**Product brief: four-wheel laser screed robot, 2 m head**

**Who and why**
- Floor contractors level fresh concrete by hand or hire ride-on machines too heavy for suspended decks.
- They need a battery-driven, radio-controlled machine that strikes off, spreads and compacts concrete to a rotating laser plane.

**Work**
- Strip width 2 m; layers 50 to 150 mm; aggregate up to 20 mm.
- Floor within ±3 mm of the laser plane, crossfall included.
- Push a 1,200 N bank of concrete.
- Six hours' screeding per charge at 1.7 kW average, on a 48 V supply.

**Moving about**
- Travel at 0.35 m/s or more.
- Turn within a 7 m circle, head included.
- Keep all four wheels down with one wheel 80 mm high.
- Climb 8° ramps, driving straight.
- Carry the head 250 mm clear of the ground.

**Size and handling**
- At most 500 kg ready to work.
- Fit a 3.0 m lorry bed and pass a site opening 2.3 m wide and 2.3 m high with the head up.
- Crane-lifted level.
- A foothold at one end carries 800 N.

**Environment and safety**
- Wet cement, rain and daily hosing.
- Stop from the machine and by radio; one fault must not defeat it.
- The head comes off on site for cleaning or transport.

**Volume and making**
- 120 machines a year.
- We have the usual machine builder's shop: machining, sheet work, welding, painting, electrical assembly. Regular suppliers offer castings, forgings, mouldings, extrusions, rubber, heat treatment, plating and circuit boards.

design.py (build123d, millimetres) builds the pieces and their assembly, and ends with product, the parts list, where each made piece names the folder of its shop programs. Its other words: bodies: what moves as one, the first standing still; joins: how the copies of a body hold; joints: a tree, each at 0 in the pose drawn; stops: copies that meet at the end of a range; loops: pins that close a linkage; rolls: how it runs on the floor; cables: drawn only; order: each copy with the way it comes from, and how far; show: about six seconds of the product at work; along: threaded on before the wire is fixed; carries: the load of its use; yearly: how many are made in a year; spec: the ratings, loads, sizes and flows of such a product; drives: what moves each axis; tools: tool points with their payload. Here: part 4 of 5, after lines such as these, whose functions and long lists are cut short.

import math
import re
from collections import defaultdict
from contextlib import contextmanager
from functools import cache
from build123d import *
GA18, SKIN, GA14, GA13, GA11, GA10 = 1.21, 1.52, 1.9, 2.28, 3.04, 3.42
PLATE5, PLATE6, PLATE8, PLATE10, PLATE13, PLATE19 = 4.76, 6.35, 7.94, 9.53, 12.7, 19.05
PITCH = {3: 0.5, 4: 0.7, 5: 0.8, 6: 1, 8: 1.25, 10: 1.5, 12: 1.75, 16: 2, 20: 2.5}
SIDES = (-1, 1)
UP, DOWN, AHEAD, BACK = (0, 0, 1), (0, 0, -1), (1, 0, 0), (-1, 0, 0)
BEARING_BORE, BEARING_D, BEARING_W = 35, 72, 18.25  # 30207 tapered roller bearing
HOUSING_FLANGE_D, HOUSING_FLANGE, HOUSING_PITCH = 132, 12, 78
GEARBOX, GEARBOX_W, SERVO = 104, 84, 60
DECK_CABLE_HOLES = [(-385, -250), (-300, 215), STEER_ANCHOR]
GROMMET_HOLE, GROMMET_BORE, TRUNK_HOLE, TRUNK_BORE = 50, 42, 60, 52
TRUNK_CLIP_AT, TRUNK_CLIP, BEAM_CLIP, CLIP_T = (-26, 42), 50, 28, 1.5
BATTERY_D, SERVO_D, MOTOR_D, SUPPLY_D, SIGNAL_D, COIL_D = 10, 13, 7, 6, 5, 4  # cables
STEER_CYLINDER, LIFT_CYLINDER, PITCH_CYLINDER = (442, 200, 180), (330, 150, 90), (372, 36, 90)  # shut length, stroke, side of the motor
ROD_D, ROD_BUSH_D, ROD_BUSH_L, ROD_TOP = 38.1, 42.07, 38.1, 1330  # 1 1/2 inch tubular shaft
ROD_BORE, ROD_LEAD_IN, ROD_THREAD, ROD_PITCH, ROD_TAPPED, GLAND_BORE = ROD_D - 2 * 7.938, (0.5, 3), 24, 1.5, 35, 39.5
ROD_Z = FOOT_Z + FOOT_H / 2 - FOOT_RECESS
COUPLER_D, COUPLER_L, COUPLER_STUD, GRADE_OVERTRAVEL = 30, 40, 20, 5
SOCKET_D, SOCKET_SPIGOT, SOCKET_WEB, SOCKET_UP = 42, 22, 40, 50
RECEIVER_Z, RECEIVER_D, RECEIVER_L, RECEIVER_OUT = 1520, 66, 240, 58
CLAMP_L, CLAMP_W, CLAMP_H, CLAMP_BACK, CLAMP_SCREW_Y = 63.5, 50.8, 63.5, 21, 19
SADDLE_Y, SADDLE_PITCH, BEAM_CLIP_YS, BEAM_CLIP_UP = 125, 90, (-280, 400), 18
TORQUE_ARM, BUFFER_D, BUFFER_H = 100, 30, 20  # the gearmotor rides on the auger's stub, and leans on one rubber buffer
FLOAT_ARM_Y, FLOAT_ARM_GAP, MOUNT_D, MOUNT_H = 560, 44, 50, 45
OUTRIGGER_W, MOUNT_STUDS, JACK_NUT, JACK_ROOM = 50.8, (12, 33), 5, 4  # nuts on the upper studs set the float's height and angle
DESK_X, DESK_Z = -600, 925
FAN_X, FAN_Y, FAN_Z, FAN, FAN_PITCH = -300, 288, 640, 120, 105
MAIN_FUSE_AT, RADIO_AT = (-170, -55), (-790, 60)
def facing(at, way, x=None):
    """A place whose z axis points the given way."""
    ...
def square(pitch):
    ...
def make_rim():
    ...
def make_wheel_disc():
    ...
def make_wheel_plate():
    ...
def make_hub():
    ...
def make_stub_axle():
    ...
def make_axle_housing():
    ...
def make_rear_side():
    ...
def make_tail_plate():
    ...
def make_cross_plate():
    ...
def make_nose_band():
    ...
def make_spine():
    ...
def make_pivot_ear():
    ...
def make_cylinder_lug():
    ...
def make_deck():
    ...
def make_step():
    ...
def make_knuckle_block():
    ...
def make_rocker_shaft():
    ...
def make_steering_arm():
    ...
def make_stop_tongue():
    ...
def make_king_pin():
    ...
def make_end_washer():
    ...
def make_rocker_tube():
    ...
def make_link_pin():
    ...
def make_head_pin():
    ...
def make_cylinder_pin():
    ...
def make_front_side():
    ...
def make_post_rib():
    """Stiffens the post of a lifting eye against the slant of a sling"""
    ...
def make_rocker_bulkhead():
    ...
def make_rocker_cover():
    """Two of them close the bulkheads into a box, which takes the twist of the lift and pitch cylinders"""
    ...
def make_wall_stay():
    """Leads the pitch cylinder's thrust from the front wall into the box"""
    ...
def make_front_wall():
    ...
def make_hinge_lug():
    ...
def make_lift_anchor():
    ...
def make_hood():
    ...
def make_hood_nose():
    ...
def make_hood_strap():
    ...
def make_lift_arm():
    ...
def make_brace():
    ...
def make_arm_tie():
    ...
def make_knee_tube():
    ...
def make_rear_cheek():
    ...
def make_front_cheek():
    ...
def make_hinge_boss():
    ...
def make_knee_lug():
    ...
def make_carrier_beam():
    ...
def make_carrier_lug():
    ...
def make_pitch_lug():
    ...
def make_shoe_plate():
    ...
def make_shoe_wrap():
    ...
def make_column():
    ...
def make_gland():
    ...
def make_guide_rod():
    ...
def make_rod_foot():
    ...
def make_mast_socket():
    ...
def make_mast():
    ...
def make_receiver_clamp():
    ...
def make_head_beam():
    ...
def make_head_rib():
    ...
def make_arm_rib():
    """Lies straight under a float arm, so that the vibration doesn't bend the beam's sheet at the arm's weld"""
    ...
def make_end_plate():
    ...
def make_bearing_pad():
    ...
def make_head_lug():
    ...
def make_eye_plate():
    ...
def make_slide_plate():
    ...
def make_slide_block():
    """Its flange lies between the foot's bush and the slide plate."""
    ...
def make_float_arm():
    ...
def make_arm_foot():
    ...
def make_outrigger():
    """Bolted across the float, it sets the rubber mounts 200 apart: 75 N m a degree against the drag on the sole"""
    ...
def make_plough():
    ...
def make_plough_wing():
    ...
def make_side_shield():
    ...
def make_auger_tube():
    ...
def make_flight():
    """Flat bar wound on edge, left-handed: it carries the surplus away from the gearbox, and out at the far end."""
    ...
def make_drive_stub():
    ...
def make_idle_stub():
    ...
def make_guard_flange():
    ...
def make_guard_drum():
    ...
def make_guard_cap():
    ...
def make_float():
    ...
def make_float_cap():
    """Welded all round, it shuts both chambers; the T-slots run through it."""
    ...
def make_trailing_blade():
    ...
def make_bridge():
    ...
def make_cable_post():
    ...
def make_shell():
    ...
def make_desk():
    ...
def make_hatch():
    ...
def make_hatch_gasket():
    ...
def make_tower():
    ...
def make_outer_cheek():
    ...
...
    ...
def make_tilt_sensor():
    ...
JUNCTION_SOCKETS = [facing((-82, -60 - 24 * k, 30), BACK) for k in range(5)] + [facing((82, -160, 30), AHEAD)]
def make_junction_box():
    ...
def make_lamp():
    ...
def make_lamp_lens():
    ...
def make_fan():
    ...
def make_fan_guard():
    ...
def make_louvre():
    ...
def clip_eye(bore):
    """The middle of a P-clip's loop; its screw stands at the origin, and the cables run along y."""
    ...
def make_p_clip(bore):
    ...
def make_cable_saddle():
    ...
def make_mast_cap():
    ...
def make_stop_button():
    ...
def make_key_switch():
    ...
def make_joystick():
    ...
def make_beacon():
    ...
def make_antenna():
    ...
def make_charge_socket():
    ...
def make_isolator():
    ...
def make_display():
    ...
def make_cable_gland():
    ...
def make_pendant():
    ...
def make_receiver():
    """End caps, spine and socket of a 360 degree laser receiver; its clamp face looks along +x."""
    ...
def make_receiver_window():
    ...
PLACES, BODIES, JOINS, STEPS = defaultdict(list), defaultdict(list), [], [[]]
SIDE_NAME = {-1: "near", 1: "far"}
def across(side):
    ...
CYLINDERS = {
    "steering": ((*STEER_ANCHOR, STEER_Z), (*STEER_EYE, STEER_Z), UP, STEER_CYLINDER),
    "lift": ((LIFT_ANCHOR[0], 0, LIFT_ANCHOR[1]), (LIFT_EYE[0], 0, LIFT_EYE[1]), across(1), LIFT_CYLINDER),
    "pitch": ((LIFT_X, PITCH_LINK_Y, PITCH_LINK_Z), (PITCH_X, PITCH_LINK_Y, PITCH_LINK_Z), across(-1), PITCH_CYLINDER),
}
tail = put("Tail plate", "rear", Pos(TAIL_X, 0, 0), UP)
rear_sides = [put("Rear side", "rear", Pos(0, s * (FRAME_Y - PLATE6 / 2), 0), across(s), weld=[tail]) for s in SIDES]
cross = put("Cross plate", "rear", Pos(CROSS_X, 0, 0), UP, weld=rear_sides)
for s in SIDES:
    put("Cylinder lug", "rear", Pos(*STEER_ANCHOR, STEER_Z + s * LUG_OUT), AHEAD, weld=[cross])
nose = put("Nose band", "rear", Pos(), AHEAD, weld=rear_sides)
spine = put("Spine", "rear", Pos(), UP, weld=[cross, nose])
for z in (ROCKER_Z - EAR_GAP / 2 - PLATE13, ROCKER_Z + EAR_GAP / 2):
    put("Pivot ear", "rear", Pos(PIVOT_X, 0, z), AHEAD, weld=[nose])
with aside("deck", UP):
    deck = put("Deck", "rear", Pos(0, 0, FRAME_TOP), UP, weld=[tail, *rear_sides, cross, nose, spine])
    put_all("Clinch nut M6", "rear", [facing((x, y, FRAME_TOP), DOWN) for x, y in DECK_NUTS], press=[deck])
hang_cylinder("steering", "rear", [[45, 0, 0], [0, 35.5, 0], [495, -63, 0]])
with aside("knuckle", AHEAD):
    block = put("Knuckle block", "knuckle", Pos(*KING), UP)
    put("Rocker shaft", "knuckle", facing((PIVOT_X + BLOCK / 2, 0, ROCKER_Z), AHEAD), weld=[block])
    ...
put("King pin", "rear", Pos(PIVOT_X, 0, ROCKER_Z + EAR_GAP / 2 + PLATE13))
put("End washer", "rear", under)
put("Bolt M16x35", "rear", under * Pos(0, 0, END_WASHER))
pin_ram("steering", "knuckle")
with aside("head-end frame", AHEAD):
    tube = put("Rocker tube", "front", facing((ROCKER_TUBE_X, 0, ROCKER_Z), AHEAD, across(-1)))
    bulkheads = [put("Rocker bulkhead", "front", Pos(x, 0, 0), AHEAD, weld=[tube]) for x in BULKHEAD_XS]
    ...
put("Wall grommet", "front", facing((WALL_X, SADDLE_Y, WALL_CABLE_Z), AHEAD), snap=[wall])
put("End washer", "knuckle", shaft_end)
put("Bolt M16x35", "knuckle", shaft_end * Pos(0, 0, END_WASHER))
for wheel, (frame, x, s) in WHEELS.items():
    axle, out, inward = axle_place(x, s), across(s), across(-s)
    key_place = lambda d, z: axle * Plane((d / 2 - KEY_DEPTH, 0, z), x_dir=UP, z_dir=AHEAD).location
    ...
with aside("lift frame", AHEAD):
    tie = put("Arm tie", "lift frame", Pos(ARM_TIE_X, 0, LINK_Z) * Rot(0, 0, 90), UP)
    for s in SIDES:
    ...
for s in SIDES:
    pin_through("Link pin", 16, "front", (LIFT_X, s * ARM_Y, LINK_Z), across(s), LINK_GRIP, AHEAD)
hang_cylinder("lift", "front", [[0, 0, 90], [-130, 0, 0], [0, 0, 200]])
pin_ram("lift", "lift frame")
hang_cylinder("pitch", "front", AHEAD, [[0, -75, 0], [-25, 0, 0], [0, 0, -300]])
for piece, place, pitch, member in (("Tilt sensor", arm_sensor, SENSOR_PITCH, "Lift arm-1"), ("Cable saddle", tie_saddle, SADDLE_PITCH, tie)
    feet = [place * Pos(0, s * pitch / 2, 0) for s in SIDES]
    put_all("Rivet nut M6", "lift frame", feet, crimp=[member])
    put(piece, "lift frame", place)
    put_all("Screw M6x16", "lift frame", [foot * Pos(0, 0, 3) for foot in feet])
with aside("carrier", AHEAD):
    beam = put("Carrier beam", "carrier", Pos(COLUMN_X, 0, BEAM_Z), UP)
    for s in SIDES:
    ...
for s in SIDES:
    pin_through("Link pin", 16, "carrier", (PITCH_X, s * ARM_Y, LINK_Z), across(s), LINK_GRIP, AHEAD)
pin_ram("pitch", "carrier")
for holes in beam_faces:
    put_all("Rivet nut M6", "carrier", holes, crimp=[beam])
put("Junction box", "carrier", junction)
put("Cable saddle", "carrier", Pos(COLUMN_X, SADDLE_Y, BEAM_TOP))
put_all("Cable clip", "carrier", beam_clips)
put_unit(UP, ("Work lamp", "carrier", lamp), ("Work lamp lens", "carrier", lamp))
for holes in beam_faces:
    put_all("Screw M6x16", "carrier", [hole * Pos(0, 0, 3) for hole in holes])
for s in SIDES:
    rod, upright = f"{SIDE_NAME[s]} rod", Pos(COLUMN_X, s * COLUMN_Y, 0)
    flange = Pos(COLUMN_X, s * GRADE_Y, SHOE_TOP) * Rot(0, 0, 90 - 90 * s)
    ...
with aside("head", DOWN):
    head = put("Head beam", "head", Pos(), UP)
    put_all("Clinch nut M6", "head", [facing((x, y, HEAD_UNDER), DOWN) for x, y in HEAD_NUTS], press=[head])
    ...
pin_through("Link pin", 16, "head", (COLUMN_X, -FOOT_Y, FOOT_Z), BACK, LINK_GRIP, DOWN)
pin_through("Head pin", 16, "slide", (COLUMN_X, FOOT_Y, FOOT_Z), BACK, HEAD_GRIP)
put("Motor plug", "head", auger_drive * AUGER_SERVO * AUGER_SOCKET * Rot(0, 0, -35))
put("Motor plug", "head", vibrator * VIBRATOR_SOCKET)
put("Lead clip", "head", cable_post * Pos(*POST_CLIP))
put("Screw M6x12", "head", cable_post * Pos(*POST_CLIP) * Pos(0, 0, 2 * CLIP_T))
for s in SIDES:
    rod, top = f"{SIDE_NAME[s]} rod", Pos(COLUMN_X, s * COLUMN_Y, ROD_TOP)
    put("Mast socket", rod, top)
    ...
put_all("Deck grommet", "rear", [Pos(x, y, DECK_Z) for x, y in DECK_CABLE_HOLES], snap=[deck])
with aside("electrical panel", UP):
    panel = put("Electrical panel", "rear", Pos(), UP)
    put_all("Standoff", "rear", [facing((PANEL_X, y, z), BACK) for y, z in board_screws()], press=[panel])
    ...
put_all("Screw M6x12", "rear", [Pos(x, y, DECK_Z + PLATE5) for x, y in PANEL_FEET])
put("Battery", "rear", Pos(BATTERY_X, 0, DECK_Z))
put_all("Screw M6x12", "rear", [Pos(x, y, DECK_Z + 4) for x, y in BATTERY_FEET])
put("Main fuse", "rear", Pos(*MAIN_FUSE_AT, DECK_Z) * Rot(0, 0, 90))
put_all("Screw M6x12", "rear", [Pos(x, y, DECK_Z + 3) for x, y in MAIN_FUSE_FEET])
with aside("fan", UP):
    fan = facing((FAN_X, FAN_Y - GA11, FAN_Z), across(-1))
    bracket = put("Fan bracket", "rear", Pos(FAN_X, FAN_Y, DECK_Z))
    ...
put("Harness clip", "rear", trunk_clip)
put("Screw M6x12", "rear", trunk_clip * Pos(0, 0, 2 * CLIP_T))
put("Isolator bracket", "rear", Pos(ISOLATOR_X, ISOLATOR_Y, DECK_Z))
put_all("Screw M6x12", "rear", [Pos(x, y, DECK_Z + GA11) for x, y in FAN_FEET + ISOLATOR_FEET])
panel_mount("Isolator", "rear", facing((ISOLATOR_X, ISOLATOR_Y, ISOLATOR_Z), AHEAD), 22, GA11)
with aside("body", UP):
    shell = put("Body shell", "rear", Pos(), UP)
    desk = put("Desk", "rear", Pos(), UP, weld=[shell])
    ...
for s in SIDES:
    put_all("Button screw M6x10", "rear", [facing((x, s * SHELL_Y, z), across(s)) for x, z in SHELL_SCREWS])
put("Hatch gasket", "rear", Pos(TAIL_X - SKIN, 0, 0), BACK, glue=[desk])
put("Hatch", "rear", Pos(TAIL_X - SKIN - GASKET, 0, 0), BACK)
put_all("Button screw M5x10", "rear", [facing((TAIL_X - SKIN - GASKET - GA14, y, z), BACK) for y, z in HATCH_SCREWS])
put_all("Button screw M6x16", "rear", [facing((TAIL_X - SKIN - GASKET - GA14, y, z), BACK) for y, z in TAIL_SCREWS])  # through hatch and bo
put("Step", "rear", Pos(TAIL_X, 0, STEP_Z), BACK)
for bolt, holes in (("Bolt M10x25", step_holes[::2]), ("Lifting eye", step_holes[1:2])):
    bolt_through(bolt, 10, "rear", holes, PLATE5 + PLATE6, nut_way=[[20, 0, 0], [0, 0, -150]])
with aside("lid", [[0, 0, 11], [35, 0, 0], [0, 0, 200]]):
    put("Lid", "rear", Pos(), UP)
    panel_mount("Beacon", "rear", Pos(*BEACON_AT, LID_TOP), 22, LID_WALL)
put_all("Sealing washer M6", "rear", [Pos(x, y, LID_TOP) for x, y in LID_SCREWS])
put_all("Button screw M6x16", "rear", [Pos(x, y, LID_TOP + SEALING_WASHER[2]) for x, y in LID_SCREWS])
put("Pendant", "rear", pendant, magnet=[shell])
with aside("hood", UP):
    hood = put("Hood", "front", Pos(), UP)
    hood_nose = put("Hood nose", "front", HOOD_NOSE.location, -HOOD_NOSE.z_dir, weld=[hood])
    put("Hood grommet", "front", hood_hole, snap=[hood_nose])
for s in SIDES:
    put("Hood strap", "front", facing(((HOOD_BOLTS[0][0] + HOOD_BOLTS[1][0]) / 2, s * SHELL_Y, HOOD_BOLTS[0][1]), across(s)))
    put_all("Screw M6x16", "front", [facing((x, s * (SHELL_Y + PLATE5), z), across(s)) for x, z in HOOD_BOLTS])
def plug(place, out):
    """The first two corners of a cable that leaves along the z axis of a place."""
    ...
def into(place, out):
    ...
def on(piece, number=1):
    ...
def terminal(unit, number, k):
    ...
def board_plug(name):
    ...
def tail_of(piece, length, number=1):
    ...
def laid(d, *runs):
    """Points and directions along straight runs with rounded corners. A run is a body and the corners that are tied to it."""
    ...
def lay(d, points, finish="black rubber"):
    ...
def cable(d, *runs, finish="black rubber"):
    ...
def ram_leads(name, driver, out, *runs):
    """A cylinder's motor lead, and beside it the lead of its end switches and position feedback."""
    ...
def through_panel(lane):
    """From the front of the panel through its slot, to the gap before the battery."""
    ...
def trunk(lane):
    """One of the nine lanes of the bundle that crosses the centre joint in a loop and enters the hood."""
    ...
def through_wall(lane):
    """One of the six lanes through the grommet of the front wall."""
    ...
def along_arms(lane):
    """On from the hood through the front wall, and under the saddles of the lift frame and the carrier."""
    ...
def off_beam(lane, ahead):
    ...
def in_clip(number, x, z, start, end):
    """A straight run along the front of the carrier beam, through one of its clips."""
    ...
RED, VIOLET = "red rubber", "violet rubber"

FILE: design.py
cable(SIGNAL_D, ("rear", *plug(board_plug("fan"), 30), *through_panel(8)[::-1], *into(on("Fan") * facing((0, FAN / 2, 12), (0, 1, 0)), 65)))
for name, piece, length in (("stop", "Stop button", 40), ("key", "Key switch", 40)):
    end = tail_of(piece, length)
    cable(SIGNAL_D, ("rear", *plug(board_plug(name), 60), (-565, end.position.Y, 755), (-665, end.position.Y, 755), *into(end, 25)))
cable(SIGNAL_D, ("rear", *plug(tail_of("Stop button", 40), 40), (-680, 170, 830), *into(tail_of("Stop button", 40, 2), 55)))
cable(SIGNAL_D, ("rear", *plug(board_plug("radio"), 60), (-565, 12, 755), (-700, 12, 755), *into(on("Radio") * Pos(0, 0, 40), 50)), finish=VIOLET)
cable(SIGNAL_D, ("rear", *plug(board_plug("beacon"), 40), (-550, -30, 745), (-550, -160, 745), (-475, -70, 745), *into(tail_of("Beacon", 20), 90)))  # slack, to lay the lid aside
cable(3, ("rear", *plug(facing((RADIO_AT[0] + 25, RADIO_AT[1] - 55, DESK_Z - 25), across(-1)), 30), (-750, -160, 880), *into(tail_of("Antenna", 16), 29)))

# Drives of the power end
wheel_socket = lambda number: on("Wheel gearmotor", number) * WHEEL_SERVO * servo_socket(SERVO, WHEEL_SERVO_L)
servo_lead = lambda number, out: plug(terminal("Servo driver", number, 3), out)
near_hole, far_hole, middle_hole = DECK_CABLE_HOLES
cable(SERVO_D, ("rear", *servo_lead(1, 48), (-264, -215, 590), (*near_hole, 510), (*near_hole, 337), (-336, -140, 337), *into(wheel_socket(1), 78)))
cable(SERVO_D, ("rear", *servo_lead(2, 75), (-237, 130, 640), (*far_hole, 510), (*far_hole, 385), *into(wheel_socket(2), 75)))
ram_leads("steering", 1, 30, ("rear", (-312, -150, 475), (*middle_hole, 485), (*middle_hole, 416), (-200, -130, 421), (-135, -150, 421)), ("steering case", (-125, -200, 410)))

# Drives of the head end
cable(SERVO_D, ("rear", *servo_lead(3, 85)), *trunk(4), ("front", (345, 100, 580), (400, -140, 560), *into(wheel_socket(3), 60)))
cable(SERVO_D, ("rear", *servo_lead(4, 85)), *trunk(6), ("front", *into(wheel_socket(4), 50)))
ram_leads("lift", 2, 90, *trunk(5), ("front", (400, 110, 530)), ("lift case", (500, 85, 515)))

ram_leads("pitch", 3, 90, *trunk(3), through_wall(5), ("pitch case", (720, -40, 525), (850, -120, 495)))

# Drives of the carrier and the head
grade_socket = lambda number: on("Grade cylinder", number) * GRADE_SERVO * servo_socket(SERVO - 3, GRADE_SERVO_L)
for number, (s, lane, way) in enumerate(((-1, 1, 2), (1, 4, 0)), 1):
    cable(SERVO_D, ("rear", *servo_lead(4 + number, 85)), *trunk(way), *along_arms(lane),
          ("carrier", off_beam(lane, 60), *in_clip(number, 5, 4, SADDLE_Y + s * 150, s * 480), (1150, s * 585, 596), (1135, s * 570, 800), *into(grade_socket(number), 60)))
eye = on("Lead clip") * clip_eye(SERVO_D)
cable(SERVO_D, ("rear", *servo_lead(7, 85)), *trunk(1), *along_arms(2), ("carrier", off_beam(2, 60), (1160, -130, 600)),
      ("head", (1260, -270, 640), (eye * Pos(0, 70, 0)).position, (eye * Pos(0, -90, 0)).position, *into(on("Motor plug", 1) * PLUG_OUTLET, 95)))
cable(MOTOR_D, ("rear", *plug(terminal("Motor driver", 4, 3), 90)), *trunk(7), *along_arms(3), ("carrier", off_beam(3, 20), (1130, 0, 860), (1220, 0, 690)),
      ("head", (1490, 0, 545), *into(on("Motor plug", 2) * PLUG_OUTLET, 40)))

# CAN 2 and 24 V on the carrier
junction_socket = lambda k: on("Junction box") * JUNCTION_SOCKETS[k]
sensor_plug = lambda number, side: on("Tilt sensor", number) * facing((side * 22, 0, 25), (side, 0, 0))
cable(SUPPLY_D, ("rear", *plug(terminal("Controller", 1, 2), 130)), *trunk(8), *along_arms(0),
      ("carrier", off_beam(0, 28), *in_clip(1, -5, -6, 10, -330), (1115, -370, 511), *into(junction_socket(1), 38)))
cable(SIGNAL_D, ("head", *plug(sensor_plug(2, 1), 45), (1215, -130, 330)), ("carrier", (1230, -60, 540), *in_clip(1, -7, 4, -170, -345), (1118, -380, 487), *into(junction_socket(2), 28)))
cable(SIGNAL_D, ("lift frame", *plug(sensor_plug(1, 1), 30), (800, -205, 665), (900, -200, 680)), ("carrier", (950, -340, 720), *into(junction_socket(0), 45)))
cable(SIGNAL_D, ("carrier", *plug(on("Work lamp") * facing((24, 30, 65), BACK), 25), (1066, -400, 680), (1010, -370, 660), (950, -375, 463), *into(junction_socket(3), 33)))

COIL_Z, COIL_R, COIL_TURNS = (1240, 740), 13, 24
for number, s in enumerate(SIDES, 1):
    rod, socket = f"{SIDE_NAME[s]} rod", on("Laser receiver", number) * facing((0, 0, -RECEIVER_L / 2 - 22), DOWN)
    x, y, rise = socket.position.X, socket.position.Y, (COIL_Z[1] - COIL_Z[0]) / COIL_TURNS
    coil = [(rod, Vector(x, y, COIL_Z[0] + rise * k / 4) + Vector(COIL_R, 0, 0).rotate(Axis.Z, 90 * k), Vector(0, math.tau * COIL_R, rise).normalized().rotate(Axis.Z, 90 * k))
            for k in range(4 * COIL_TURNS + 1)]
    last = into(junction_socket(5), 30) if s < 0 else [(1120, 520, 530), *in_clip(2, 3, -9, 460, -315), (1118, -385, 439), *into(junction_socket(4), 23)]
    tail = laid(COIL_D, (rod, (x, y + 20, COIL_Z[1] - 45), (x - 10, y + 20, COIL_Z[1] - 120)), ("carrier", (x - 70, y, 420), *last))
    lay(COIL_D, [(rod, socket.position, Vector(DOWN)), (rod, Vector(x, y - 18, COIL_Z[0] + 45), Vector(DOWN)), *coil, *tail])


# ---------------------------------------------------------------- the product

WHITE, PALE, FRAME_GREY, DARK, HEAD_GREY = "#d9d7c8 paint", "#b9b9ae paint", "#55564f paint", "#343a3c paint", "#77776f paint"
BRIGHT, ZINC, BLACKENED, BLACK = "aluminium", "zinc steel", "blackened steel", "black plastic"
S235, S355 = "mild steel S235", "structural steel S355"
WHEEL_BEARING, PILLOW_BLOCK = "tapered roller bearing 30207", "pillow block bearing UCP205, triple-lip sealed"
WHEEL_DRIVE = "servo gearmotor 48 V 300 W 3000 rpm with brake and encoder, right-angle reducer 180:1, hollow output 25, IP65"
AUGER_DRIVE = "servo gearmotor 48 V 400 W 3000 rpm with encoder, sealed shaft-mounted right-angle reducer 25:1, hollow output 25, with torque arm, IP65"
STEER_DRIVE = "linear actuator 48 V 250 W, 5 kN, 35 mm/s, stroke 200, ball screw with load brake, end switches and position feedback, IP65"
LIFT_DRIVE = "linear actuator 48 V 250 W, 6 kN, 17 mm/s, stroke 150, self-locking lead screw, end switches and position feedback, IP65"
PITCH_DRIVE = "linear actuator 48 V 200 W, 10 kN, 7 mm/s, stroke 36, self-locking lead screw, end switches and position feedback, IP65"
GRADE_DRIVE = "ball screw servo cylinder 48 V 200 W, 2 kN, stroke 210, lead 5, 3:1 reducer, with brake and multi-turn absolute encoder, IP65"
VIBRATOR_DRIVE = "vibration motor 48 V 200 W 3000 rpm, 3 kN, IP65"
WORK_LAMP, RECEIVER = "LED work lamp 24 V 18 W", "360 degree laser receiver 24 V 3 W, CAN"


def thread(male, d, start, end, pitch=None):
    return {"male": male, "d": d, "pitch": pitch or PITCH[d], "from": list(start), "to": list(end)}


def neck(d, length):
    return [thread(True, d, (0, 0, 0), (0, 0, -length), 1.5)]


def hole_thread(d, mouth, depth):
    return thread(False, d, mouth.position, (mouth * Pos(0, 0, -depth)).position)


def socket_thread(seat):
    return thread(True, M23, seat.position, (seat * Pos(0, 0, M23_THREAD)).position, 1)


MOUNT_THREADS = [thread(True, 10, (0, 0, 0), (0, 0, -MOUNT_STUDS[0])), thread(True, 10, (0, 0, MOUNT_H), (0, 0, MOUNT_H + MOUNT_STUDS[1]))]


def made(name, material, finish, shaped_as=None):
    return {"folder": (shaped_as or name).lower().replace(" ", "_"), "material": material, "finish": finish}


def bought(sold_as, material, finish, grams, threads=None):
    return {"bought": sold_as, "material": material, "finish": finish, "grams": grams, **({"threads": threads} if threads else {})}


def hinge(name, on, moves, at, axis, swing=None, **more):
    return {"name": name, "type": "hinge", "on": on, "moves": moves, "at": list(at), "axis": list(axis), **({"range": list(swing)} if swing else {}), **more}


def slide(name, on, moves, at, axis, travel):
    return {"name": name, "type": "slide", "on": on, "moves": moves, "at": list(at), "axis": list(axis), "range": list(travel)}


def cylinder_joints(name, base):
    anchor, eye, pin, (shut, stroke, _) = CYLINDERS[name]
    length = math.dist(anchor, eye)
    return [hinge(f"{name} anchor", base, f"{name} case", anchor, pin),  # it does not turn all round, but only as far as its loop swings it
            slide(f"{name} stroke", f"{name} case", f"{name} ram", anchor, (Vector(eye) - Vector(anchor)).normalized(), (shut - length, shut + stroke - length))]


def drive(joint, fixed, moving, rated, peak, speed, brake=True):
    return {"joint": joint, "by": [fixed, moving], "rated": rated, "peak": peak, "speed": speed, "brake": brake}


PIECES = {
    "Wheel disc": made("Wheel disc", "aluminium 5052-H32", BRIGHT),
    "Wheel plate": made("Wheel plate", "aluminium 5052-H32", BRIGHT),
    "Hub": made("Hub", "steel C45", ZINC),
    "Stub axle": made("Stub axle", "alloy steel 42CrMo4", BLACKENED),
    "Axle housing": made("Axle housing", "steel C45", ZINC),
    "Rear side": made("Rear side", S355, FRAME_GREY),
    "Tail plate": made("Tail plate", S355, FRAME_GREY),
    "Cross plate": made("Cross plate", S355, FRAME_GREY),
    "Nose band": made("Nose band", S235, FRAME_GREY),
    "Spine": made("Spine", S355, FRAME_GREY),
    "Pivot ear": made("Pivot ear", S355, FRAME_GREY),
    "Cylinder lug": made("Cylinder lug", S355, FRAME_GREY),
    "Deck": made("Deck", S235, FRAME_GREY),
    "Step": made("Step", S235, PALE),
    "Knuckle block": made("Knuckle block", S355, PALE),
    "Rocker shaft": made("Rocker shaft", S355, PALE),
    "Steering arm": made("Steering arm", S355, PALE),
    "Stop tongue": made("Stop tongue", S355, PALE),
    "King pin": made("King pin", "steel C45", BLACKENED),
    "End washer": made("End washer", "steel C45", ZINC),
    "Rocker tube": made("Rocker tube", S355, PALE),
    "Link pin": made("Link pin", "steel C45", ZINC),
    "Head pin": made("Head pin", "steel C45", ZINC),
    "Cylinder pin": made("Cylinder pin", "steel C45", ZINC),
    "Front side": made("Front side", S355, PALE),
    "Post rib": made("Post rib", S355, PALE),
    "Rocker bulkhead": made("Rocker bulkhead", S355, PALE),
    "Rocker cover": made("Rocker cover", S355, PALE),
    "Wall stay": made("Wall stay", S355, PALE),
    "Front wall": made("Front wall", S355, PALE),
    "Hinge lug": made("Hinge lug", S355, PALE),
    "Pitch anchor": made("Pitch anchor", S355, PALE, "Cylinder lug"),
    "Lift anchor": made("Lift anchor", S355, PALE),
    "Hood": made("Hood", "steel DC01", WHITE),
    "Hood nose": made("Hood nose", "steel DC01", WHITE),
    "Hood strap": made("Hood strap", S235, WHITE),
    "Lift arm": made("Lift arm", S355, PALE),
    "Brace": made("Brace", S355, PALE),
    "Arm tie": made("Arm tie", S355, PALE),
    "Knee tube": made("Knee tube", S355, PALE),
    "Rear cheek": made("Rear cheek", S355, PALE),
    "Front cheek": made("Front cheek", S355, PALE),
    "Hinge boss": made("Hinge boss", S355, PALE),
    "Knee lug": made("Knee lug", S355, PALE),
    "Carrier beam": made("Carrier beam", S355, DARK),
    "Carrier lug": made("Carrier lug", S355, DARK),
    "Pitch lug": made("Pitch lug", S355, DARK),
    "Shoe plate": made("Shoe plate", S355, DARK),
    "Shoe wrap": made("Shoe wrap", S235, DARK),
    "Column": made("Column", S355, DARK),
    "Gland": made("Gland", "aluminium 6061-T6", "black anodised aluminium"),
    "Guide rod": {**made("Guide rod", "hardened shaft steel", "chrome"),
                  "threads": [thread(False, ROD_THREAD, (0, 0, z), (0, 0, z + way * ROD_TAPPED), ROD_PITCH) for z, way in ((0, 1), (ROD_TOP - ROD_Z, -1))]},
    "Rod foot": made("Rod foot", "aluminium 6061-T6", "#b5722a anodised aluminium"),
    "Mast socket": {**made("Mast socket", "aluminium 6061-T6", "#55585e anodised aluminium"), "threads": [thread(True, ROD_THREAD, (0, 0, -3), (0, 0, -SOCKET_SPIGOT), ROD_PITCH)]},
    "Mast": made("Mast", "aluminium 6063-T6", BRIGHT),
    "Receiver clamp": made("Receiver clamp", "aluminium 6061-T6", "#3c3f45 anodised aluminium"),
    "Head beam": made("Head beam", "aluminium 5052-H32", HEAD_GREY),
    "Head rib": made("Head rib", "aluminium 5052-H32", HEAD_GREY),
    "Arm rib": made("Arm rib", "aluminium 5052-H32", HEAD_GREY),
    "End plate": made("End plate", "aluminium 5052-H32", HEAD_GREY),
    "Bearing pad": made("Bearing pad", "aluminium 5052-H32", HEAD_GREY),
    "Head lug": made("Head lug", "aluminium 5052-H32", HEAD_GREY),
    "Eye plate": made("Eye plate", S355, ZINC),
    "Slide plate": made("Slide plate", S355, ZINC),
    "Slide block": made("Slide block", "phosphor bronze", "bronze"),
    "Float arm": made("Float arm", "aluminium 5052-H32", HEAD_GREY),
    "Arm foot": made("Arm foot", "aluminium 5052-H32", HEAD_GREY),
    "Outrigger": made("Outrigger", "aluminium 6061-T6", BRIGHT),
    "Plough blade": made("Plough blade", S355, HEAD_GREY),
    "Plough wing": made("Plough wing", S355, ZINC),
    "Side shield": made("Side shield", S355, ZINC),
    "Auger tube": made("Auger tube", S235, HEAD_GREY),
    "Auger flight": made("Auger flight", S235, HEAD_GREY),
    "Drive stub": made("Drive stub", S355, HEAD_GREY),
    "Idle stub": made("Idle stub", S355, HEAD_GREY),
    "Guard flange": made("Guard flange", "aluminium 5052-H32", HEAD_GREY),
    "Guard drum": made("Guard drum", "aluminium 6063-T6", HEAD_GREY),
    "Guard cap": made("Guard cap", "aluminium 5052-H32", HEAD_GREY),
    "Float": made("Float", "aluminium 6063-T6", BRIGHT),
    "Float cap": made("Float cap", "aluminium 5052-H32", BRIGHT),
    "Trailing blade": made("Trailing blade", "stainless steel 304", "stainless steel"),
    "Vibrator bridge": made("Vibrator bridge", S235, ZINC),
    "Cable post": made("Cable post", S235, WHITE),
    "Body shell": made("Body shell", "steel DC01", WHITE),
    "Desk": made("Desk", "steel DC01", WHITE),
    "Hatch": made("Hatch", "aluminium 5052-H32", WHITE),
    "Hatch gasket": made("Hatch gasket", "rubber EPDM", "black rubber"),
    "End housing": made("End housing", "steel DC01", WHITE),
    "Outer cheek": made("Outer cheek", "steel DC01", WHITE),
    "Inner cheek": made("Inner cheek", "steel DC01", WHITE),
    "Lid": made("Lid", "ASA", "#e4e1d2 plastic"),
    "Electrical panel": made("Electrical panel", "aluminium 5052-H32", BRIGHT),
    "Fan bracket": made("Fan bracket", "aluminium 5052-H32", BRIGHT),
    "Isolator bracket": made("Isolator bracket", "aluminium 5052-H32", BRIGHT),
    "Interface board": made("Interface board", "FR4", "green plastic"),
    "Bolt M16x35": {"bought": "ISO4017 M16x35"},
    "Bolt M10x30": {"bought": "ISO4017 M10x30"},
    "Bolt M10x25": {"bought": "ISO4017 M10x25"},
    "Bolt M8x25": {"bought": "ISO4017 M8x25"},
    "Screw M12x60": {"bought": "ISO4762 M12x60"},
    "Screw M10x45": {"bought": "ISO4762 M10x45"},
    "Screw M10x35": {"bought": "ISO4762 M10x35"},
    "Screw M10x25": {"bought": "ISO4762 M10x25"},
    "Screw M10x20": {"bought": "ISO4762 M10x20"},
    "Screw M8x12": {"bought": "ISO4762 M8x12"},
    "Screw M6x16": {"bought": "ISO4762 M6x16"},
    "Screw M6x12": {"bought": "ISO4762 M6x12"},
    "Screw M6x8": {"bought": "ISO4762 M6x8"},
    "Screw M5x70": {"bought": "ISO4762 M5x70"},
    "Screw M4x35": {"bought": "ISO4762 M4x35"},
    "Screw M4x12": {"bought": "ISO4762 M4x12"},
    "Screw M4x8": {"bought": "ISO4762 M4x8"},
    "Screw M3x6": {"bought": "ISO4762 M3x6"},
    "Button screw M6x16": {"bought": "ISO7380 M6x16"},
    "Button screw M6x10": {"bought": "ISO7380 M6x10"},
    "Button screw M5x10": {"bought": "ISO7380 M5x10"},
    "Button screw M5x8": {"bought": "ISO7380 M5x8"},
    "Set screw M6x6": {"bought": "ISO4026 M6x6"},
    "Lock nut M20": {"bought": "ISO7040 M20"},
    "Lock nut M16": {"bought": "ISO7040 M16"},
    "Lock nut M12": {"bought": "ISO7040 M12"},
    "Lock nut M10": {"bought": "ISO7040 M10"},
    "Lock nut M8": {"bought": "ISO7040 M8"},
    "Lock nut M4": {"bought": "ISO10511 M4"},
    "Jack nut": {"bought": "ISO4035 M10"},
    "Washer M20": {"bought": "ISO7089 M20"},
    "Washer M16": {"bought": "ISO7089 M16"},
    "Washer M12": {"bought": "ISO7089 M12"},
    "Washer M10": {"bought": "ISO7089 M10"},
    "Washer M8": {"bought": "ISO7089 M8"},
    "Clinch nut M4": {"bought": "CLINCH M4"},
    "Clinch nut M5": {"bought": "CLINCH M5"},
    "Clinch nut M6": {"bought": "CLINCH M6"},
    "Standoff": {"bought": "STANDOFF M3x10"},
    "Rim": bought("drop-centre rim 14 x 1.85, aluminium, drilled only for its valve", "aluminium 6063-T6", BRIGHT, 1100),
    "Tyre": bought("foam-filled tyre 2.75-14", "rubber NR", "#3a3a36 rubber", 4200),
    "Tyre valve": bought("snap-in tyre valve TR412", "rubber EPDM", "black rubber", 8),
    "Wheel bolt M12x25": bought("serrated flange bolt DIN 6921 M12x25, class 10.9", "bolt steel 23MnB4", ZINC, 46, [thread(True, 12, (0, 0, 0), (0, 0, -25))]),
    "Rod bolt M24x65": bought("hexagon screw ISO 8676 M24x1.5x65, class 8.8", "bolt steel 23MnB4", ZINC, 330, [thread(True, ROD_THREAD, (0, 0, 0), (0, 0, -65), ROD_PITCH)]),
    "Lifting eye": bought("swivel eye bolt M10x25, 400 kg in any direction", "alloy steel 42CrMo4", ZINC, 150, [thread(True, 10, (0, 0, 0), (0, 0, -25))]),
    "Grease nipple": bought("grease nipple DIN 71412 A M6x1", "free-cutting steel 11SMnPb30", ZINC, 3, [thread(True, 6, (0, 0, 0), (0, 0, -5))]),
    "Rivet nut M6": bought("closed-end knurled flush-head rivet nut M6, grip 3 to 6", "cold-heading steel C10C", ZINC, 4, [thread(False, 6, (0, 0, -6), (0, 0, -17))]),
    "Wedge washer M10": bought("wedge-locking washer pair M10", "steel C45", ZINC, 2),
    "Sealing washer M6": bought("bonded sealing washer M6, 19 across, EPDM face", "stainless steel 304", "stainless steel", 2),
    "Bearing cup": bought(WHEEL_BEARING, "bearing steel 100Cr6", "steel", 110),
    "Bearing cone": bought(WHEEL_BEARING, "bearing steel 100Cr6", "steel", 210),
    "Shaft seal": bought("double-lip shaft seal 45x72x8 NBR", "rubber NBR", "black rubber", 35),
    "Axle nut": bought("bearing lock nut GUK M35x1.5 with nylon insert", "steel C45", "steel", 70, [thread(False, BEARING_BORE, (0, 0, -8), (0, 0, 0), 1.5)]),
    "Key": bought("parallel key DIN 6885 A 8x7x36", "steel C45", "steel", 15),
    "King bush": bought("flanged bronze bush 40x48x34", "sintered bronze", "bronze", 160),
    "Link bush": bought("flanged bronze bush 20x25x22", "sintered bronze", "bronze", 32),
    "Rod bush": bought("wrapped PTFE-lined bush 1 1/2 x 1 1/2 inch", "sintered bronze", "bronze", 70),
    "Rod wiper": bought("metal-cased rod wiper 1 1/2 x 1 7/8 inch", "rubber NBR", "black rubber", 11),
    "Rod coupler": bought("self-aligning rod coupler M12, 6 kN, 2 mm and 4 degrees each way, axial play adjusted out", "steel C45", ZINC, 180,
                          [thread(False, 12, (0, 0, 0), (0, 0, 20)), thread(True, 12, (0, 0, COUPLER_L), (0, 0, COUPLER_L + COUPLER_STUD))]),
    "Pillow block": bought(PILLOW_BLOCK, "cast iron", "#6b6b66 paint", 600),
    "Pillow block insert": bought(PILLOW_BLOCK, "bearing steel 100Cr6", "steel", 190, [thread(False, 6, (19, 0, 20), (12.5, 0, 20))]),
    "Front mount": bought("bonded rubber isolator 50x45, two M10 studs, 40 Shore A, 80 N/mm", "rubber NR", "black rubber", 170, MOUNT_THREADS),
    "Rear mount": bought("bonded rubber isolator 50x45, two M10 studs, 57 Shore A, 160 N/mm", "rubber NR", "black rubber", 175, MOUNT_THREADS),
    "Torque buffer": bought("bonded rubber buffer 30x20 M8, 55 Shore A, 200 N/mm, stud and tapped plate", "rubber NR", "black rubber", 40,
                            [thread(True, 8, (0, 0, 0), (0, 0, -12)), thread(False, 8, (0, 0, BUFFER_H), (0, 0, BUFFER_H - 9))]),
    "Tee nut": bought("T-slot nut M10", "steel C45", ZINC, 22, [thread(False, 10, (0, 0, 0), (0, 0, -8.4))]),
    "Star knob": bought("star knob 52 with nylon-tipped M8x52 stud", "PA6-GF30", BLACK, 55, [thread(True, 8, (0, 0, 0), (0, 0, 52))]),
    "Panel nut M20": bought("panel nut M20x1.5", "brass C360", "nickel", 9, [thread(False, 20, (0, 0, 0), (0, 0, 5), 1.5)]),
    "Panel nut M22": bought("panel nut M22x1.5", "brass C360", "nickel", 10, [thread(False, 22, (0, 0, 0), (0, 0, 5), 1.5)]),
    "Panel nut M32": bought("panel nut M32x1.5", "brass C360", "nickel", 18, [thread(False, 32, (0, 0, 0), (0, 0, 5), 1.5)]),
    "Deck grommet": bought("split rubber grommet 50x13, groove 3", "rubber EPDM", "black rubber", 18),
    "Sheet grommet": bought("rubber grommet 50x42, groove 1.5", "rubber EPDM", "black rubber", 7),
    "Hood grommet": bought("rubber grommet 60x52, groove 1.5", "rubber EPDM", "black rubber", 9),
    "Socket grommet": bought("rubber grommet 50x26, groove 3", "rubber EPDM", "black rubber", 14),
    "Wall grommet": bought("rubber grommet 50x42, groove 4.8", "rubber EPDM", "black rubber", 9),
    "Slot grommet": bought("oval rubber grommet 110x24, groove 4.8", "rubber EPDM", "black rubber", 16),
    "Harness clip": bought("lined P-clip 50", "stainless steel 304", "stainless steel", 28),
    "Cable clip": bought("lined P-clip 28", "stainless steel 304", "stainless steel", 17),
    "Lead clip": bought("lined P-clip 13", "stainless steel 304", "stainless steel", 10),
    "Cable saddle": bought("cable saddle for five leads", "PA6-GF30", BLACK, 9),
    "Mast cap": bought("ribbed tube plug 1 inch", "rubber EPDM", "black rubber", 5),
    "Fan guard": bought("finger guard 120", "PA6-GF30 V0", BLACK, 18),
    "Louvre": bought("louvred filter panel 355x232, IP55, with washable mat", "ABS V0", BLACK, 330),
    "Wheel gearmotor": bought(WHEEL_DRIVE, "aluminium A380", "#2a2c2e paint", 5600, [thread(False, 10, (u, v, 0), (u, v, -20)) for u, v in square(HOUSING_PITCH)]),
    "Wheel gearmotor output": bought(WHEEL_DRIVE, "steel C45", "steel", 1000),
    "Auger gearmotor": bought(AUGER_DRIVE, "aluminium A380", "#4a4d4c paint", 4300, [hole_thread(8, BUFFER_SEAT, 14), socket_thread(AUGER_SERVO * AUGER_SOCKET)]),
    "Auger gearmotor output": bought(AUGER_DRIVE, "steel C45", "steel", 850, [thread(False, 6, (-20, 0, AUGER_SET_SCREW), (-12.5, 0, AUGER_SET_SCREW))]),
    "Steering cylinder": bought(STEER_DRIVE, "aluminium 6063-T6", "#2a2c2e paint", 2900),
    "Steering ram": bought(STEER_DRIVE, "stainless steel 304", "chrome", 800),
    "Lift cylinder": bought(LIFT_DRIVE, "aluminium 6063-T6", "#2a2c2e paint", 2800),
    "Lift ram": bought(LIFT_DRIVE, "stainless steel 304", "chrome", 650),
    "Pitch cylinder": bought(PITCH_DRIVE, "aluminium 6063-T6", "#2a2c2e paint", 3000),
    "Pitch ram": bought(PITCH_DRIVE, "stainless steel 304", "chrome", 650),
    "Grade cylinder": bought(GRADE_DRIVE, "aluminium 6063-T6", "#2f3a3a paint", 2900),
    "Grade ram": bought(GRADE_DRIVE, "stainless steel 304", "chrome", 800, [thread(False, 12, (0, 0, 0), (0, 0, 28))]),
    "Vibrator": bought(VIBRATOR_DRIVE, "aluminium A380", "#9a9a9c paint", 4400, [socket_thread(VIBRATOR_SOCKET)]),
    "Vibrator rotor": bought(VIBRATOR_DRIVE, "steel C45", "steel", 2200),
    "Battery": bought("lithium (NMC) battery pack 48 V 240 Ah in a sealed steel case, IP67, with fuse, protection board (BMS) and thermistors", "steel DC01", "#23262b paint", 68000),
    "Servo driver": bought("servo driver 48 V 15 A (30 A peak), CANopen, brake output, IP65", "aluminium 6063-T6", "#3b3f46 paint", 420),
    "Motor driver": bought("DC motor driver 48 V 12 A (25 A peak), CANopen, feedback input, IP65", "aluminium 6063-T6", "#3b3f46 paint", 260),
    "Controller": bought("motion and laser controller 24 V 8 W, two CAN ports, two-channel safety inputs, IP65", "ABS V0", "#d9d2bc plastic", 500),
    "Fuse block": bought("bus bar and blade fuse block 58 V 100 A with a sealed cover, IP66", "PA6-GF30 V0", BLACK, 260),
    "Contactor": bought("sealed DC contactor 48 V 100 A with mirror contact, precharge and terminal boots, coil 24 V 6 W", "PA6-GF30 V0", "#d8d8d8 plastic", 300),
    "Converter": bought("DC-DC converter 48 V to 24 V 240 W, IP65", "aluminium 6063-T6", BRIGHT, 600),
    "Main fuse": bought("main fuse 80 A 58 V in a covered holder", "PA6-GF30 V0", BLACK, 140),
    "Isolator": bought("battery isolator switch 48 V 150 A", "PA6-GF30 V0", "#a8322a plastic", 210, neck(22, 12)),
    "Radio": bought("radio remote receiver 24 V 2 W, 200 m, CAN, with two stop relays", "ABS V0", BLACK, 260),
    "Antenna": bought("stub antenna 433 MHz", "TPE", "#4a3a3a plastic", 40, neck(20, 12)),
    "Fan": bought("fan 120x25 24 V 4 W, IP55", "PBT-GF30 V0", BLACK, 160),
    "Stop button": bought("emergency stop button 22 mm, two NC contacts, 24 V 3 A", "PA6 V0", "#c0281e plastic", 60, neck(22, 12)),
    "Key switch": bought("key switch 22 mm, 24 V 3 A", "zinc", "#55544e paint", 70, neck(22, 12)),
    "Joystick": bought("Hall joystick 22 mm, 5 V", "PA6-GF30", BLACK, 90, neck(22, 12)),
    "Beacon": bought("LED beacon 24 V 3 W", "PC", "#e2502a plastic", 130, neck(22, 14)),
    "Display": bought("status display 24 V 3 W, CAN, 22 mm mount", "PC", "#1e2a28 plastic", 150, neck(22, 12)),
    "Charge socket": bought("charging socket 58 V 30 A with cap", "PA6-GF30 V0", "#3c4034 plastic", 110, neck(32, 12)),
    "Cable gland": bought("cable gland M20x1.5", "brass C360", "#7a6a55 paint", 40, neck(20, 12)),
    "Motor plug": bought("angled plug M23x1, keyed, IP67", "zinc", "nickel", 130, [thread(False, M23, (0, 0, 0), (0, 0, M23_THREAD + 1), 1)]),
    "Pendant": bought("hand pendant 24 V, CAN, with a pot magnet of 200 N in its back", "ABS", "#4a4c4c plastic", 320),
    "Tilt sensor": bought("tilt and gyro sensor 24 V 1 W, CAN", "aluminium 6061-T6", "#5aa0d0 paint", 220),
    "Junction box": bought("sealed junction box 24 V 4 A, six M12 sockets for supply and CAN", "PC", "#3f6a5a plastic", 900),
    "Work lamp": bought(WORK_LAMP, "aluminium A380", "#d0d0d0 paint", 420),
    "Work lamp lens": bought(WORK_LAMP, "PC", "#ffffff plastic", 50),
    "Laser receiver": bought(RECEIVER, "aluminium A380", "#4b4b50 paint", 1150, [thread(False, 5, (RECEIVER_OUT - CLAMP_BACK, s * CLAMP_SCREW_Y, s * CLAMP_SCREW_Y), (RECEIVER_OUT - CLAMP_BACK - 10, s * CLAMP_SCREW_Y, s * CLAMP_SCREW_Y)) for s in SIDES]),
    "Receiver window": bought(RECEIVER, "PC", "#b98f95 plastic", 100),
}

WORKING = {"steering": 0, "rocker": 0, "lift": 0, "pitch stroke": 0, "near grade": 0, "far grade": 0}
RAISED = {**WORKING, "lift": 20, "near grade": 100, "far grade": 100}

if __name__ == "__main__":
    assembly = Compound(children=[
        *[at * make_rim() for at in PLACES["Rim"]],  # Rim
        *[at * make_wheel_disc() for at in PLACES["Wheel disc"]],  # Wheel disc
        *[at * make_wheel_plate() for at in PLACES["Wheel plate"]],  # Wheel plate
        *[at * make_hub() for at in PLACES["Hub"]],  # Hub
        *[at * make_stub_axle() for at in PLACES["Stub axle"]],  # Stub axle
        *[at * make_axle_housing() for at in PLACES["Axle housing"]],  # Axle housing
        *[at * make_rear_side() for at in PLACES["Rear side"]],  # Rear side
        *[at * make_tail_plate() for at in PLACES["Tail plate"]],  # Tail plate
        *[at * make_cross_plate() for at in PLACES["Cross plate"]],  # Cross plate
        *[at * make_nose_band() for at in PLACES["Nose band"]],  # Nose band
        *[at * make_spine() for at in PLACES["Spine"]],  # Spine
        *[at * make_pivot_ear() for at in PLACES["Pivot ear"]],  # Pivot ear
        *[at * make_cylinder_lug() for at in PLACES["Cylinder lug"]],  # Cylinder lug
        *[at * make_deck() for at in PLACES["Deck"]],  # Deck
        *[at * make_step() for at in PLACES["Step"]],  # Step
        *[at * make_knuckle_block() for at in PLACES["Knuckle block"]],  # Knuckle block
        *[at * make_rocker_shaft() for at in PLACES["Rocker shaft"]],  # Rocker shaft
        *[at * make_steering_arm() for at in PLACES["Steering arm"]],  # Steering arm
        *[at * make_stop_tongue() for at in PLACES["Stop tongue"]],  # Stop tongue
        *[at * make_king_pin() for at in PLACES["King pin"]],  # King pin
        *[at * make_end_washer() for at in PLACES["End washer"]],  # End washer
        *[at * make_rocker_tube() for at in PLACES["Rocker tube"]],  # Rocker tube
        *[at * make_link_pin() for at in PLACES["Link pin"]],  # Link pin
        *[at * make_head_pin() for at in PLACES["Head pin"]],  # Head pin
        *[at * make_cylinder_pin() for at in PLACES["Cylinder pin"]],  # Cylinder pin
        *[at * make_front_side() for at in PLACES["Front side"]],  # Front side
        *[at * make_post_rib() for at in PLACES["Post rib"]],  # Post rib
        *[at * make_rocker_bulkhead() for at in PLACES["Rocker bulkhead"]],  # Rocker bulkhead
        *[at * make_rocker_cover() for at in PLACES["Rocker cover"]],  # Rocker cover
        *[at * make_wall_stay() for at in PLACES["Wall stay"]],  # Wall stay
        *[at * make_front_wall() for at in PLACES["Front wall"]],  # Front wall
        *[at * make_hinge_lug() for at in PLACES["Hinge lug"]],  # Hinge lug
        *[at * make_cylinder_lug() for at in PLACES["Pitch anchor"]],  # Pitch anchor
        *[at * make_lift_anchor() for at in PLACES["Lift anchor"]],  # Lift anchor
        *[at * make_hood() for at in PLACES["Hood"]],  # Hood
        *[at * make_hood_nose() for at in PLACES["Hood nose"]],  # Hood nose
        *[at * make_hood_strap() for at in PLACES["Hood strap"]],  # Hood strap
        *[at * make_lift_arm() for at in PLACES["Lift arm"]],  # Lift arm
        *[at * make_brace() for at in PLACES["Brace"]],  # Brace
        *[at * make_arm_tie() for at in PLACES["Arm tie"]],  # Arm tie
        *[at * make_knee_tube() for at in PLACES["Knee tube"]],  # Knee tube
        *[at * make_rear_cheek() for at in PLACES["Rear cheek"]],  # Rear cheek
        *[at * make_front_cheek() for at in PLACES["Front cheek"]],  # Front cheek
        *[at * make_hinge_boss() for at in PLACES["Hinge boss"]],  # Hinge boss
        *[at * make_knee_lug() for at in PLACES["Knee lug"]],  # Knee lug
        *[at * make_carrier_beam() for at in PLACES["Carrier beam"]],  # Carrier beam
        *[at * make_carrier_lug() for at in PLACES["Carrier lug"]],  # Carrier lug
        *[at * make_pitch_lug() for at in PLACES["Pitch lug"]],  # Pitch lug
        *[at * make_shoe_plate() for at in PLACES["Shoe plate"]],  # Shoe plate
        *[at * make_shoe_wrap() for at in PLACES["Shoe wrap"]],  # Shoe wrap
        *[at * make_column() for at in PLACES["Column"]],  # Column
        *[at * make_gland() for at in PLACES["Gland"]],  # Gland
        *[at * make_guide_rod() for at in PLACES["Guide rod"]],  # Guide rod
        *[at * make_rod_foot() for at in PLACES["Rod foot"]],  # Rod foot
        *[at * make_mast_socket() for at in PLACES["Mast socket"]],  # Mast socket
        *[at * make_mast() for at in PLACES["Mast"]],  # Mast
        *[at * make_receiver_clamp() for at in PLACES["Receiver clamp"]],  # Receiver clamp
        *[at * make_head_beam() for at in PLACES["Head beam"]],  # Head beam
        *[at * make_head_rib() for at in PLACES["Head rib"]],  # Head rib
        *[at * make_arm_rib() for at in PLACES["Arm rib"]],  # Arm rib
        *[at * make_end_plate() for at in PLACES["End plate"]],  # End plate
        *[at * make_bearing_pad() for at in PLACES["Bearing pad"]],  # Bearing pad
        *[at * make_head_lug() for at in PLACES["Head lug"]],  # Head lug
        *[at * make_eye_plate() for at in PLACES["Eye plate"]],  # Eye plate
        *[at * make_slide_plate() for at in PLACES["Slide plate"]],  # Slide plate
        *[at * make_slide_block() for at in PLACES["Slide block"]],  # Slide block
        *[at * make_float_arm() for at in PLACES["Float arm"]],  # Float arm
        *[at * make_arm_foot() for at in PLACES["Arm foot"]],  # Arm foot
        *[at * make_outrigger() for at in PLACES["Outrigger"]],  # Outrigger
        *[at * make_plough() for at in PLACES["Plough blade"]],  # Plough blade
        *[at * make_plough_wing() for at in PLACES["Plough wing"]],  # Plough wing
        *[at * make_side_shield() for at in PLACES["Side shield"]],  # Side shield
        *[at * make_auger_tube() for at in PLACES["Auger tube"]],  # Auger tube
        *[at * make_flight() for at in PLACES["Auger flight"]],  # Auger flight
        *[at * make_drive_stub() for at in PLACES["Drive stub"]],  # Drive stub
        *[at * make_idle_stub() for at in PLACES["Idle stub"]],  # Idle stub
        *[at * make_guard_flange() for at in PLACES["Guard flange"]],  # Guard flange
        *[at * make_guard_drum() for at in PLACES["Guard drum"]],  # Guard drum
        *[at * make_guard_cap() for at in PLACES["Guard cap"]],  # Guard cap
        *[at * make_float() for at in PLACES["Float"]],  # Float
        *[at * make_float_cap() for at in PLACES["Float cap"]],  # Float cap
        *[at * make_trailing_blade() for at in PLACES["Trailing blade"]],  # Trailing blade
        *[at * make_bridge() for at in PLACES["Vibrator bridge"]],  # Vibrator bridge
        *[at * make_cable_post() for at in PLACES["Cable post"]],  # Cable post
        *[at * make_shell() for at in PLACES["Body shell"]],  # Body shell
        *[at * make_desk() for at in PLACES["Desk"]],  # Desk
        *[at * make_hatch() for at in PLACES["Hatch"]],  # Hatch
        *[at * make_hatch_gasket() for at in PLACES["Hatch gasket"]],  # Hatch gasket
        *[at * make_tower() for at in PLACES["End housing"]],  # End housing
        *[at * make_outer_cheek() for at in PLACES["Outer cheek"]],  # Outer cheek
        *[at * make_inner_cheek() for at in PLACES["Inner cheek"]],  # Inner cheek
        *[at * make_lid() for at in PLACES["Lid"]],  # Lid

        *[at * make_panel() for at in PLACES["Electrical panel"]],  # Electrical panel
        *[at * make_fan_bracket() for at in PLACES["Fan bracket"]],  # Fan bracket
        *[at * make_isolator_bracket() for at in PLACES["Isolator bracket"]],  # Isolator bracket
        *[at * make_interface_board() for at in PLACES["Interface board"]],  # Interface board
        *[at * make_hex_bolt(16, 35) for at in PLACES["Bolt M16x35"]],  # Bolt M16x35
        *[at * make_hex_bolt(10, 30) for at in PLACES["Bolt M10x30"]],  # Bolt M10x30
        *[at * make_hex_bolt(10, 25) for at in PLACES["Bolt M10x25"]],  # Bolt M10x25
        *[at * make_hex_bolt(8, 25) for at in PLACES["Bolt M8x25"]],  # Bolt M8x25
        *[at * make_socket_screw(12, 60) for at in PLACES["Screw M12x60"]],  # Screw M12x60
        *[at * make_socket_screw(10, 45) for at in PLACES["Screw M10x45"]],  # Screw M10x45
        *[at * make_socket_screw(10, 35) for at in PLACES["Screw M10x35"]],  # Screw M10x35
        *[at * make_socket_screw(10, 25) for at in PLACES["Screw M10x25"]],  # Screw M10x25
        *[at * make_socket_screw(10, 20) for at in PLACES["Screw M10x20"]],  # Screw M10x20
        *[at * make_socket_screw(8, 12) for at in PLACES["Screw M8x12"]],  # Screw M8x12
        *[at * make_socket_screw(6, 16) for at in PLACES["Screw M6x16"]],  # Screw M6x16
        *[at * make_socket_screw(6, 12) for at in PLACES["Screw M6x12"]],  # Screw M6x12
        *[at * make_socket_screw(6, 8) for at in PLACES["Screw M6x8"]],  # Screw M6x8
        *[at * make_socket_screw(5, 70) for at in PLACES["Screw M5x70"]],  # Screw M5x70
        *[at * make_socket_screw(4, 35) for at in PLACES["Screw M4x35"]],  # Screw M4x35
        *[at * make_socket_screw(4, 12) for at in PLACES["Screw M4x12"]],  # Screw M4x12
        *[at * make_socket_screw(4, 8) for at in PLACES["Screw M4x8"]],  # Screw M4x8
        *[at * make_socket_screw(3, 6) for at in PLACES["Screw M3x6"]],  # Screw M3x6
        *[at * make_button_screw(6, 16) for at in PLACES["Button screw M6x16"]],  # Button screw M6x16
        *[at * make_button_screw(6, 10) for at in PLACES["Button screw M6x10"]],  # Button screw M6x10
        *[at * make_button_screw(5, 10) for at in PLACES["Button screw M5x10"]],  # Button screw M5x10
        *[at * make_button_screw(5, 8) for at in PLACES["Button screw M5x8"]],  # Button screw M5x8
        *[at * make_set_screw(6, 6) for at in PLACES["Set screw M6x6"]],  # Set screw M6x6
        *[at * make_lock_nut(20) for at in PLACES["Lock nut M20"]],  # Lock nut M20
        *[at * make_lock_nut(16) for at in PLACES["Lock nut M16"]],  # Lock nut M16
        *[at * make_lock_nut(12) for at in PLACES["Lock nut M12"]],  # Lock nut M12
        *[at * make_lock_nut(10) for at in PLACES["Lock nut M10"]],  # Lock nut M10
        *[at * make_lock_nut(8) for at in PLACES["Lock nut M8"]],  # Lock nut M8
        *[at * make_lock_nut(4) for at in PLACES["Lock nut M4"]],  # Lock nut M4
        *[at * make_jack_nut() for at in PLACES["Jack nut"]],  # Jack nut
        *[at * make_washer(20) for at in PLACES["Washer M20"]],  # Washer M20
        *[at * make_washer(16) for at in PLACES["Washer M16"]],  # Washer M16
        *[at * make_washer(12) for at in PLACES["Washer M12"]],  # Washer M12
        *[at * make_washer(10) for at in PLACES["Washer M10"]],  # Washer M10
        *[at * make_washer(8) for at in PLACES["Washer M8"]],  # Washer M8
        *[at * make_clinch_nut(4) for at in PLACES["Clinch nut M4"]],  # Clinch nut M4
        *[at * make_clinch_nut(5) for at in PLACES["Clinch nut M5"]],  # Clinch nut M5
        *[at * make_clinch_nut(6) for at in PLACES["Clinch nut M6"]],  # Clinch nut M6
        *[at * make_standoff() for at in PLACES["Standoff"]],  # Standoff
        *[at * make_tyre() for at in PLACES["Tyre"]],  # Tyre
        *[at * make_tyre_valve() for at in PLACES["Tyre valve"]],  # Tyre valve
        *[at * make_wheel_bolt() for at in PLACES["Wheel bolt M12x25"]],  # Wheel bolt M12x25
        *[at * make_rod_bolt() for at in PLACES["Rod bolt M24x65"]],  # Rod bolt M24x65
        *[at * make_lifting_eye() for at in PLACES["Lifting eye"]],  # Lifting eye
        *[at * make_grease_nipple() for at in PLACES["Grease nipple"]],  # Grease nipple
        *[at * make_rivet_nut() for at in PLACES["Rivet nut M6"]],  # Rivet nut M6
        *[at * make_wedge_washer() for at in PLACES["Wedge washer M10"]],  # Wedge washer M10
        *[at * make_sealing_washer() for at in PLACES["Sealing washer M6"]],  # Sealing washer M6
        *[at * make_bearing_cup() for at in PLACES["Bearing cup"]],  # Bearing cup
        *[at * make_bearing_cone() for at in PLACES["Bearing cone"]],  # Bearing cone
        *[at * make_shaft_seal() for at in PLACES["Shaft seal"]],  # Shaft seal
        *[at * make_axle_nut() for at in PLACES["Axle nut"]],  # Axle nut
        *[at * make_key() for at in PLACES["Key"]],  # Key
        *[at * make_king_bush() for at in PLACES["King bush"]],  # King bush
        *[at * make_link_bush() for at in PLACES["Link bush"]],  # Link bush
        *[at * make_rod_bush() for at in PLACES["Rod bush"]],  # Rod bush
        *[at * make_rod_wiper() for at in PLACES["Rod wiper"]],  # Rod wiper
        *[at * make_rod_coupler() for at in PLACES["Rod coupler"]],  # Rod coupler
        *[at * make_pillow_block() for at in PLACES["Pillow block"]],  # Pillow block
        *[at * make_pillow_insert() for at in PLACES["Pillow block insert"]],  # Pillow block insert
        *[at * make_rubber_mount() for at in PLACES["Front mount"]],  # Front mount
        *[at * make_rubber_mount() for at in PLACES["Rear mount"]],  # Rear mount
        *[at * make_torque_buffer() for at in PLACES["Torque buffer"]],  # Torque buffer
        *[at * make_tee_nut() for at in PLACES["Tee nut"]],  # Tee nut
        *[at * make_star_knob() for at in PLACES["Star knob"]],  # Star knob
        *[at * make_panel_nut(20) for at in PLACES["Panel nut M20"]],  # Panel nut M20
        *[at * make_panel_nut(22) for at in PLACES["Panel nut M22"]],  # Panel nut M22
        *[at * make_panel_nut(32) for at in PLACES["Panel nut M32"]],  # Panel nut M32
        *[at * make_grommet(GA11, bore=SERVO_D) for at in PLACES["Deck grommet"]],  # Deck grommet
        *[at * make_grommet(SKIN) for at in PLACES["Sheet grommet"]],  # Sheet grommet
        *[at * make_grommet(SKIN, TRUNK_HOLE, TRUNK_BORE) for at in PLACES["Hood grommet"]],  # Hood grommet
        *[at * make_grommet(GA11, bore=M23_NECK) for at in PLACES["Socket grommet"]],  # Socket grommet
        *[at * make_grommet(PLATE5) for at in PLACES["Wall grommet"]],  # Wall grommet
        *[at * make_slot_grommet() for at in PLACES["Slot grommet"]],  # Slot grommet
        *[at * make_p_clip(TRUNK_CLIP) for at in PLACES["Harness clip"]],  # Harness clip
        *[at * make_p_clip(BEAM_CLIP) for at in PLACES["Cable clip"]],  # Cable clip
        *[at * make_p_clip(SERVO_D) for at in PLACES["Lead clip"]],  # Lead clip
        *[at * make_cable_saddle() for at in PLACES["Cable saddle"]],  # Cable saddle
        *[at * make_mast_cap() for at in PLACES["Mast cap"]],  # Mast cap
        *[at * make_fan_guard() for at in PLACES["Fan guard"]],  # Fan guard
        *[at * make_louvre() for at in PLACES["Louvre"]],  # Louvre
        *[at * make_wheel_gearmotor() for at in PLACES["Wheel gearmotor"]],  # Wheel gearmotor
        *[at * make_wheel_output() for at in PLACES["Wheel gearmotor output"]],  # Wheel gearmotor output
        *[at * make_auger_gearmotor() for at in PLACES["Auger gearmotor"]],  # Auger gearmotor
        *[at * make_auger_output() for at in PLACES["Auger gearmotor output"]],  # Auger gearmotor output
        *[at * make_cylinder_case(STEER_CYLINDER) for at in PLACES["Steering cylinder"]],  # Steering cylinder
        *[at * make_cylinder_ram(STEER_CYLINDER) for at in PLACES["Steering ram"]],  # Steering ram
        *[at * make_cylinder_case(LIFT_CYLINDER) for at in PLACES["Lift cylinder"]],  # Lift cylinder
        *[at * make_cylinder_ram(LIFT_CYLINDER) for at in PLACES["Lift ram"]],  # Lift ram
        *[at * make_cylinder_case(PITCH_CYLINDER) for at in PLACES["Pitch cylinder"]],  # Pitch cylinder
        *[at * make_cylinder_ram(PITCH_CYLINDER) for at in PLACES["Pitch ram"]],  # Pitch ram
        *[at * make_grade_case() for at in PLACES["Grade cylinder"]],  # Grade cylinder
        *[at * make_grade_ram() for at in PLACES["Grade ram"]],  # Grade ram
        *[at * make_vibrator() for at in PLACES["Vibrator"]],  # Vibrator
        *[at * make_vibrator_rotor() for at in PLACES["Vibrator rotor"]],  # Vibrator rotor
        *[at * make_battery() for at in PLACES["Battery"]],  # Battery
        *[at * make_unit("Servo driver") for at in PLACES["Servo driver"]],  # Servo driver
        *[at * make_unit("Motor driver") for at in PLACES["Motor driver"]],  # Motor driver
        *[at * make_unit("Controller") for at in PLACES["Controller"]],  # Controller
        *[at * make_unit("Fuse block") for at in PLACES["Fuse block"]],  # Fuse block
        *[at * make_unit("Contactor") for at in PLACES["Contactor"]],  # Contactor
        *[at * make_unit("Converter") for at in PLACES["Converter"]],  # Converter
        *[at * make_main_fuse() for at in PLACES["Main fuse"]],  # Main fuse
        *[at * make_isolator() for at in PLACES["Isolator"]],  # Isolator
        *[at * make_radio() for at in PLACES["Radio"]],  # Radio
        *[at * make_antenna() for at in PLACES["Antenna"]],  # Antenna
        *[at * make_fan() for at in PLACES["Fan"]],  # Fan
        *[at * make_stop_button() for at in PLACES["Stop button"]],  # Stop button
        *[at * make_key_switch() for at in PLACES["Key switch"]],  # Key switch
        *[at * make_joystick() for at in PLACES["Joystick"]],  # Joystick
        *[at * make_beacon() for at in PLACES["Beacon"]],  # Beacon
        *[at * make_display() for at in PLACES["Display"]],  # Display
        *[at * make_charge_socket() for at in PLACES["Charge socket"]],  # Charge socket
        *[at * make_cable_gland() for at in PLACES["Cable gland"]],  # Cable gland
        *[at * make_motor_plug() for at in PLACES["Motor plug"]],  # Motor plug
        *[at * make_pendant() for at in PLACES["Pendant"]],  # Pendant
        *[at * make_tilt_sensor() for at in PLACES["Tilt sensor"]],  # Tilt sensor
        *[at * make_junction_box() for at in PLACES["Junction box"]],  # Junction box
        *[at * make_lamp() for at in PLACES["Work lamp"]],  # Work lamp
        *[at * make_lamp_lens() for at in PLACES["Work lamp lens"]],  # Work lamp lens
        *[at * make_receiver() for at in PLACES["Laser receiver"]],  # Laser receiver
        *[at * make_receiver_window() for at in PLACES["Receiver window"]],  # Receiver window
    ])

product = {
    "name": "Concrete laser screed robot",
    "yearly": 120,
    "pieces": PIECES,
    "bodies": dict(BODIES),
    "joins": JOINS,
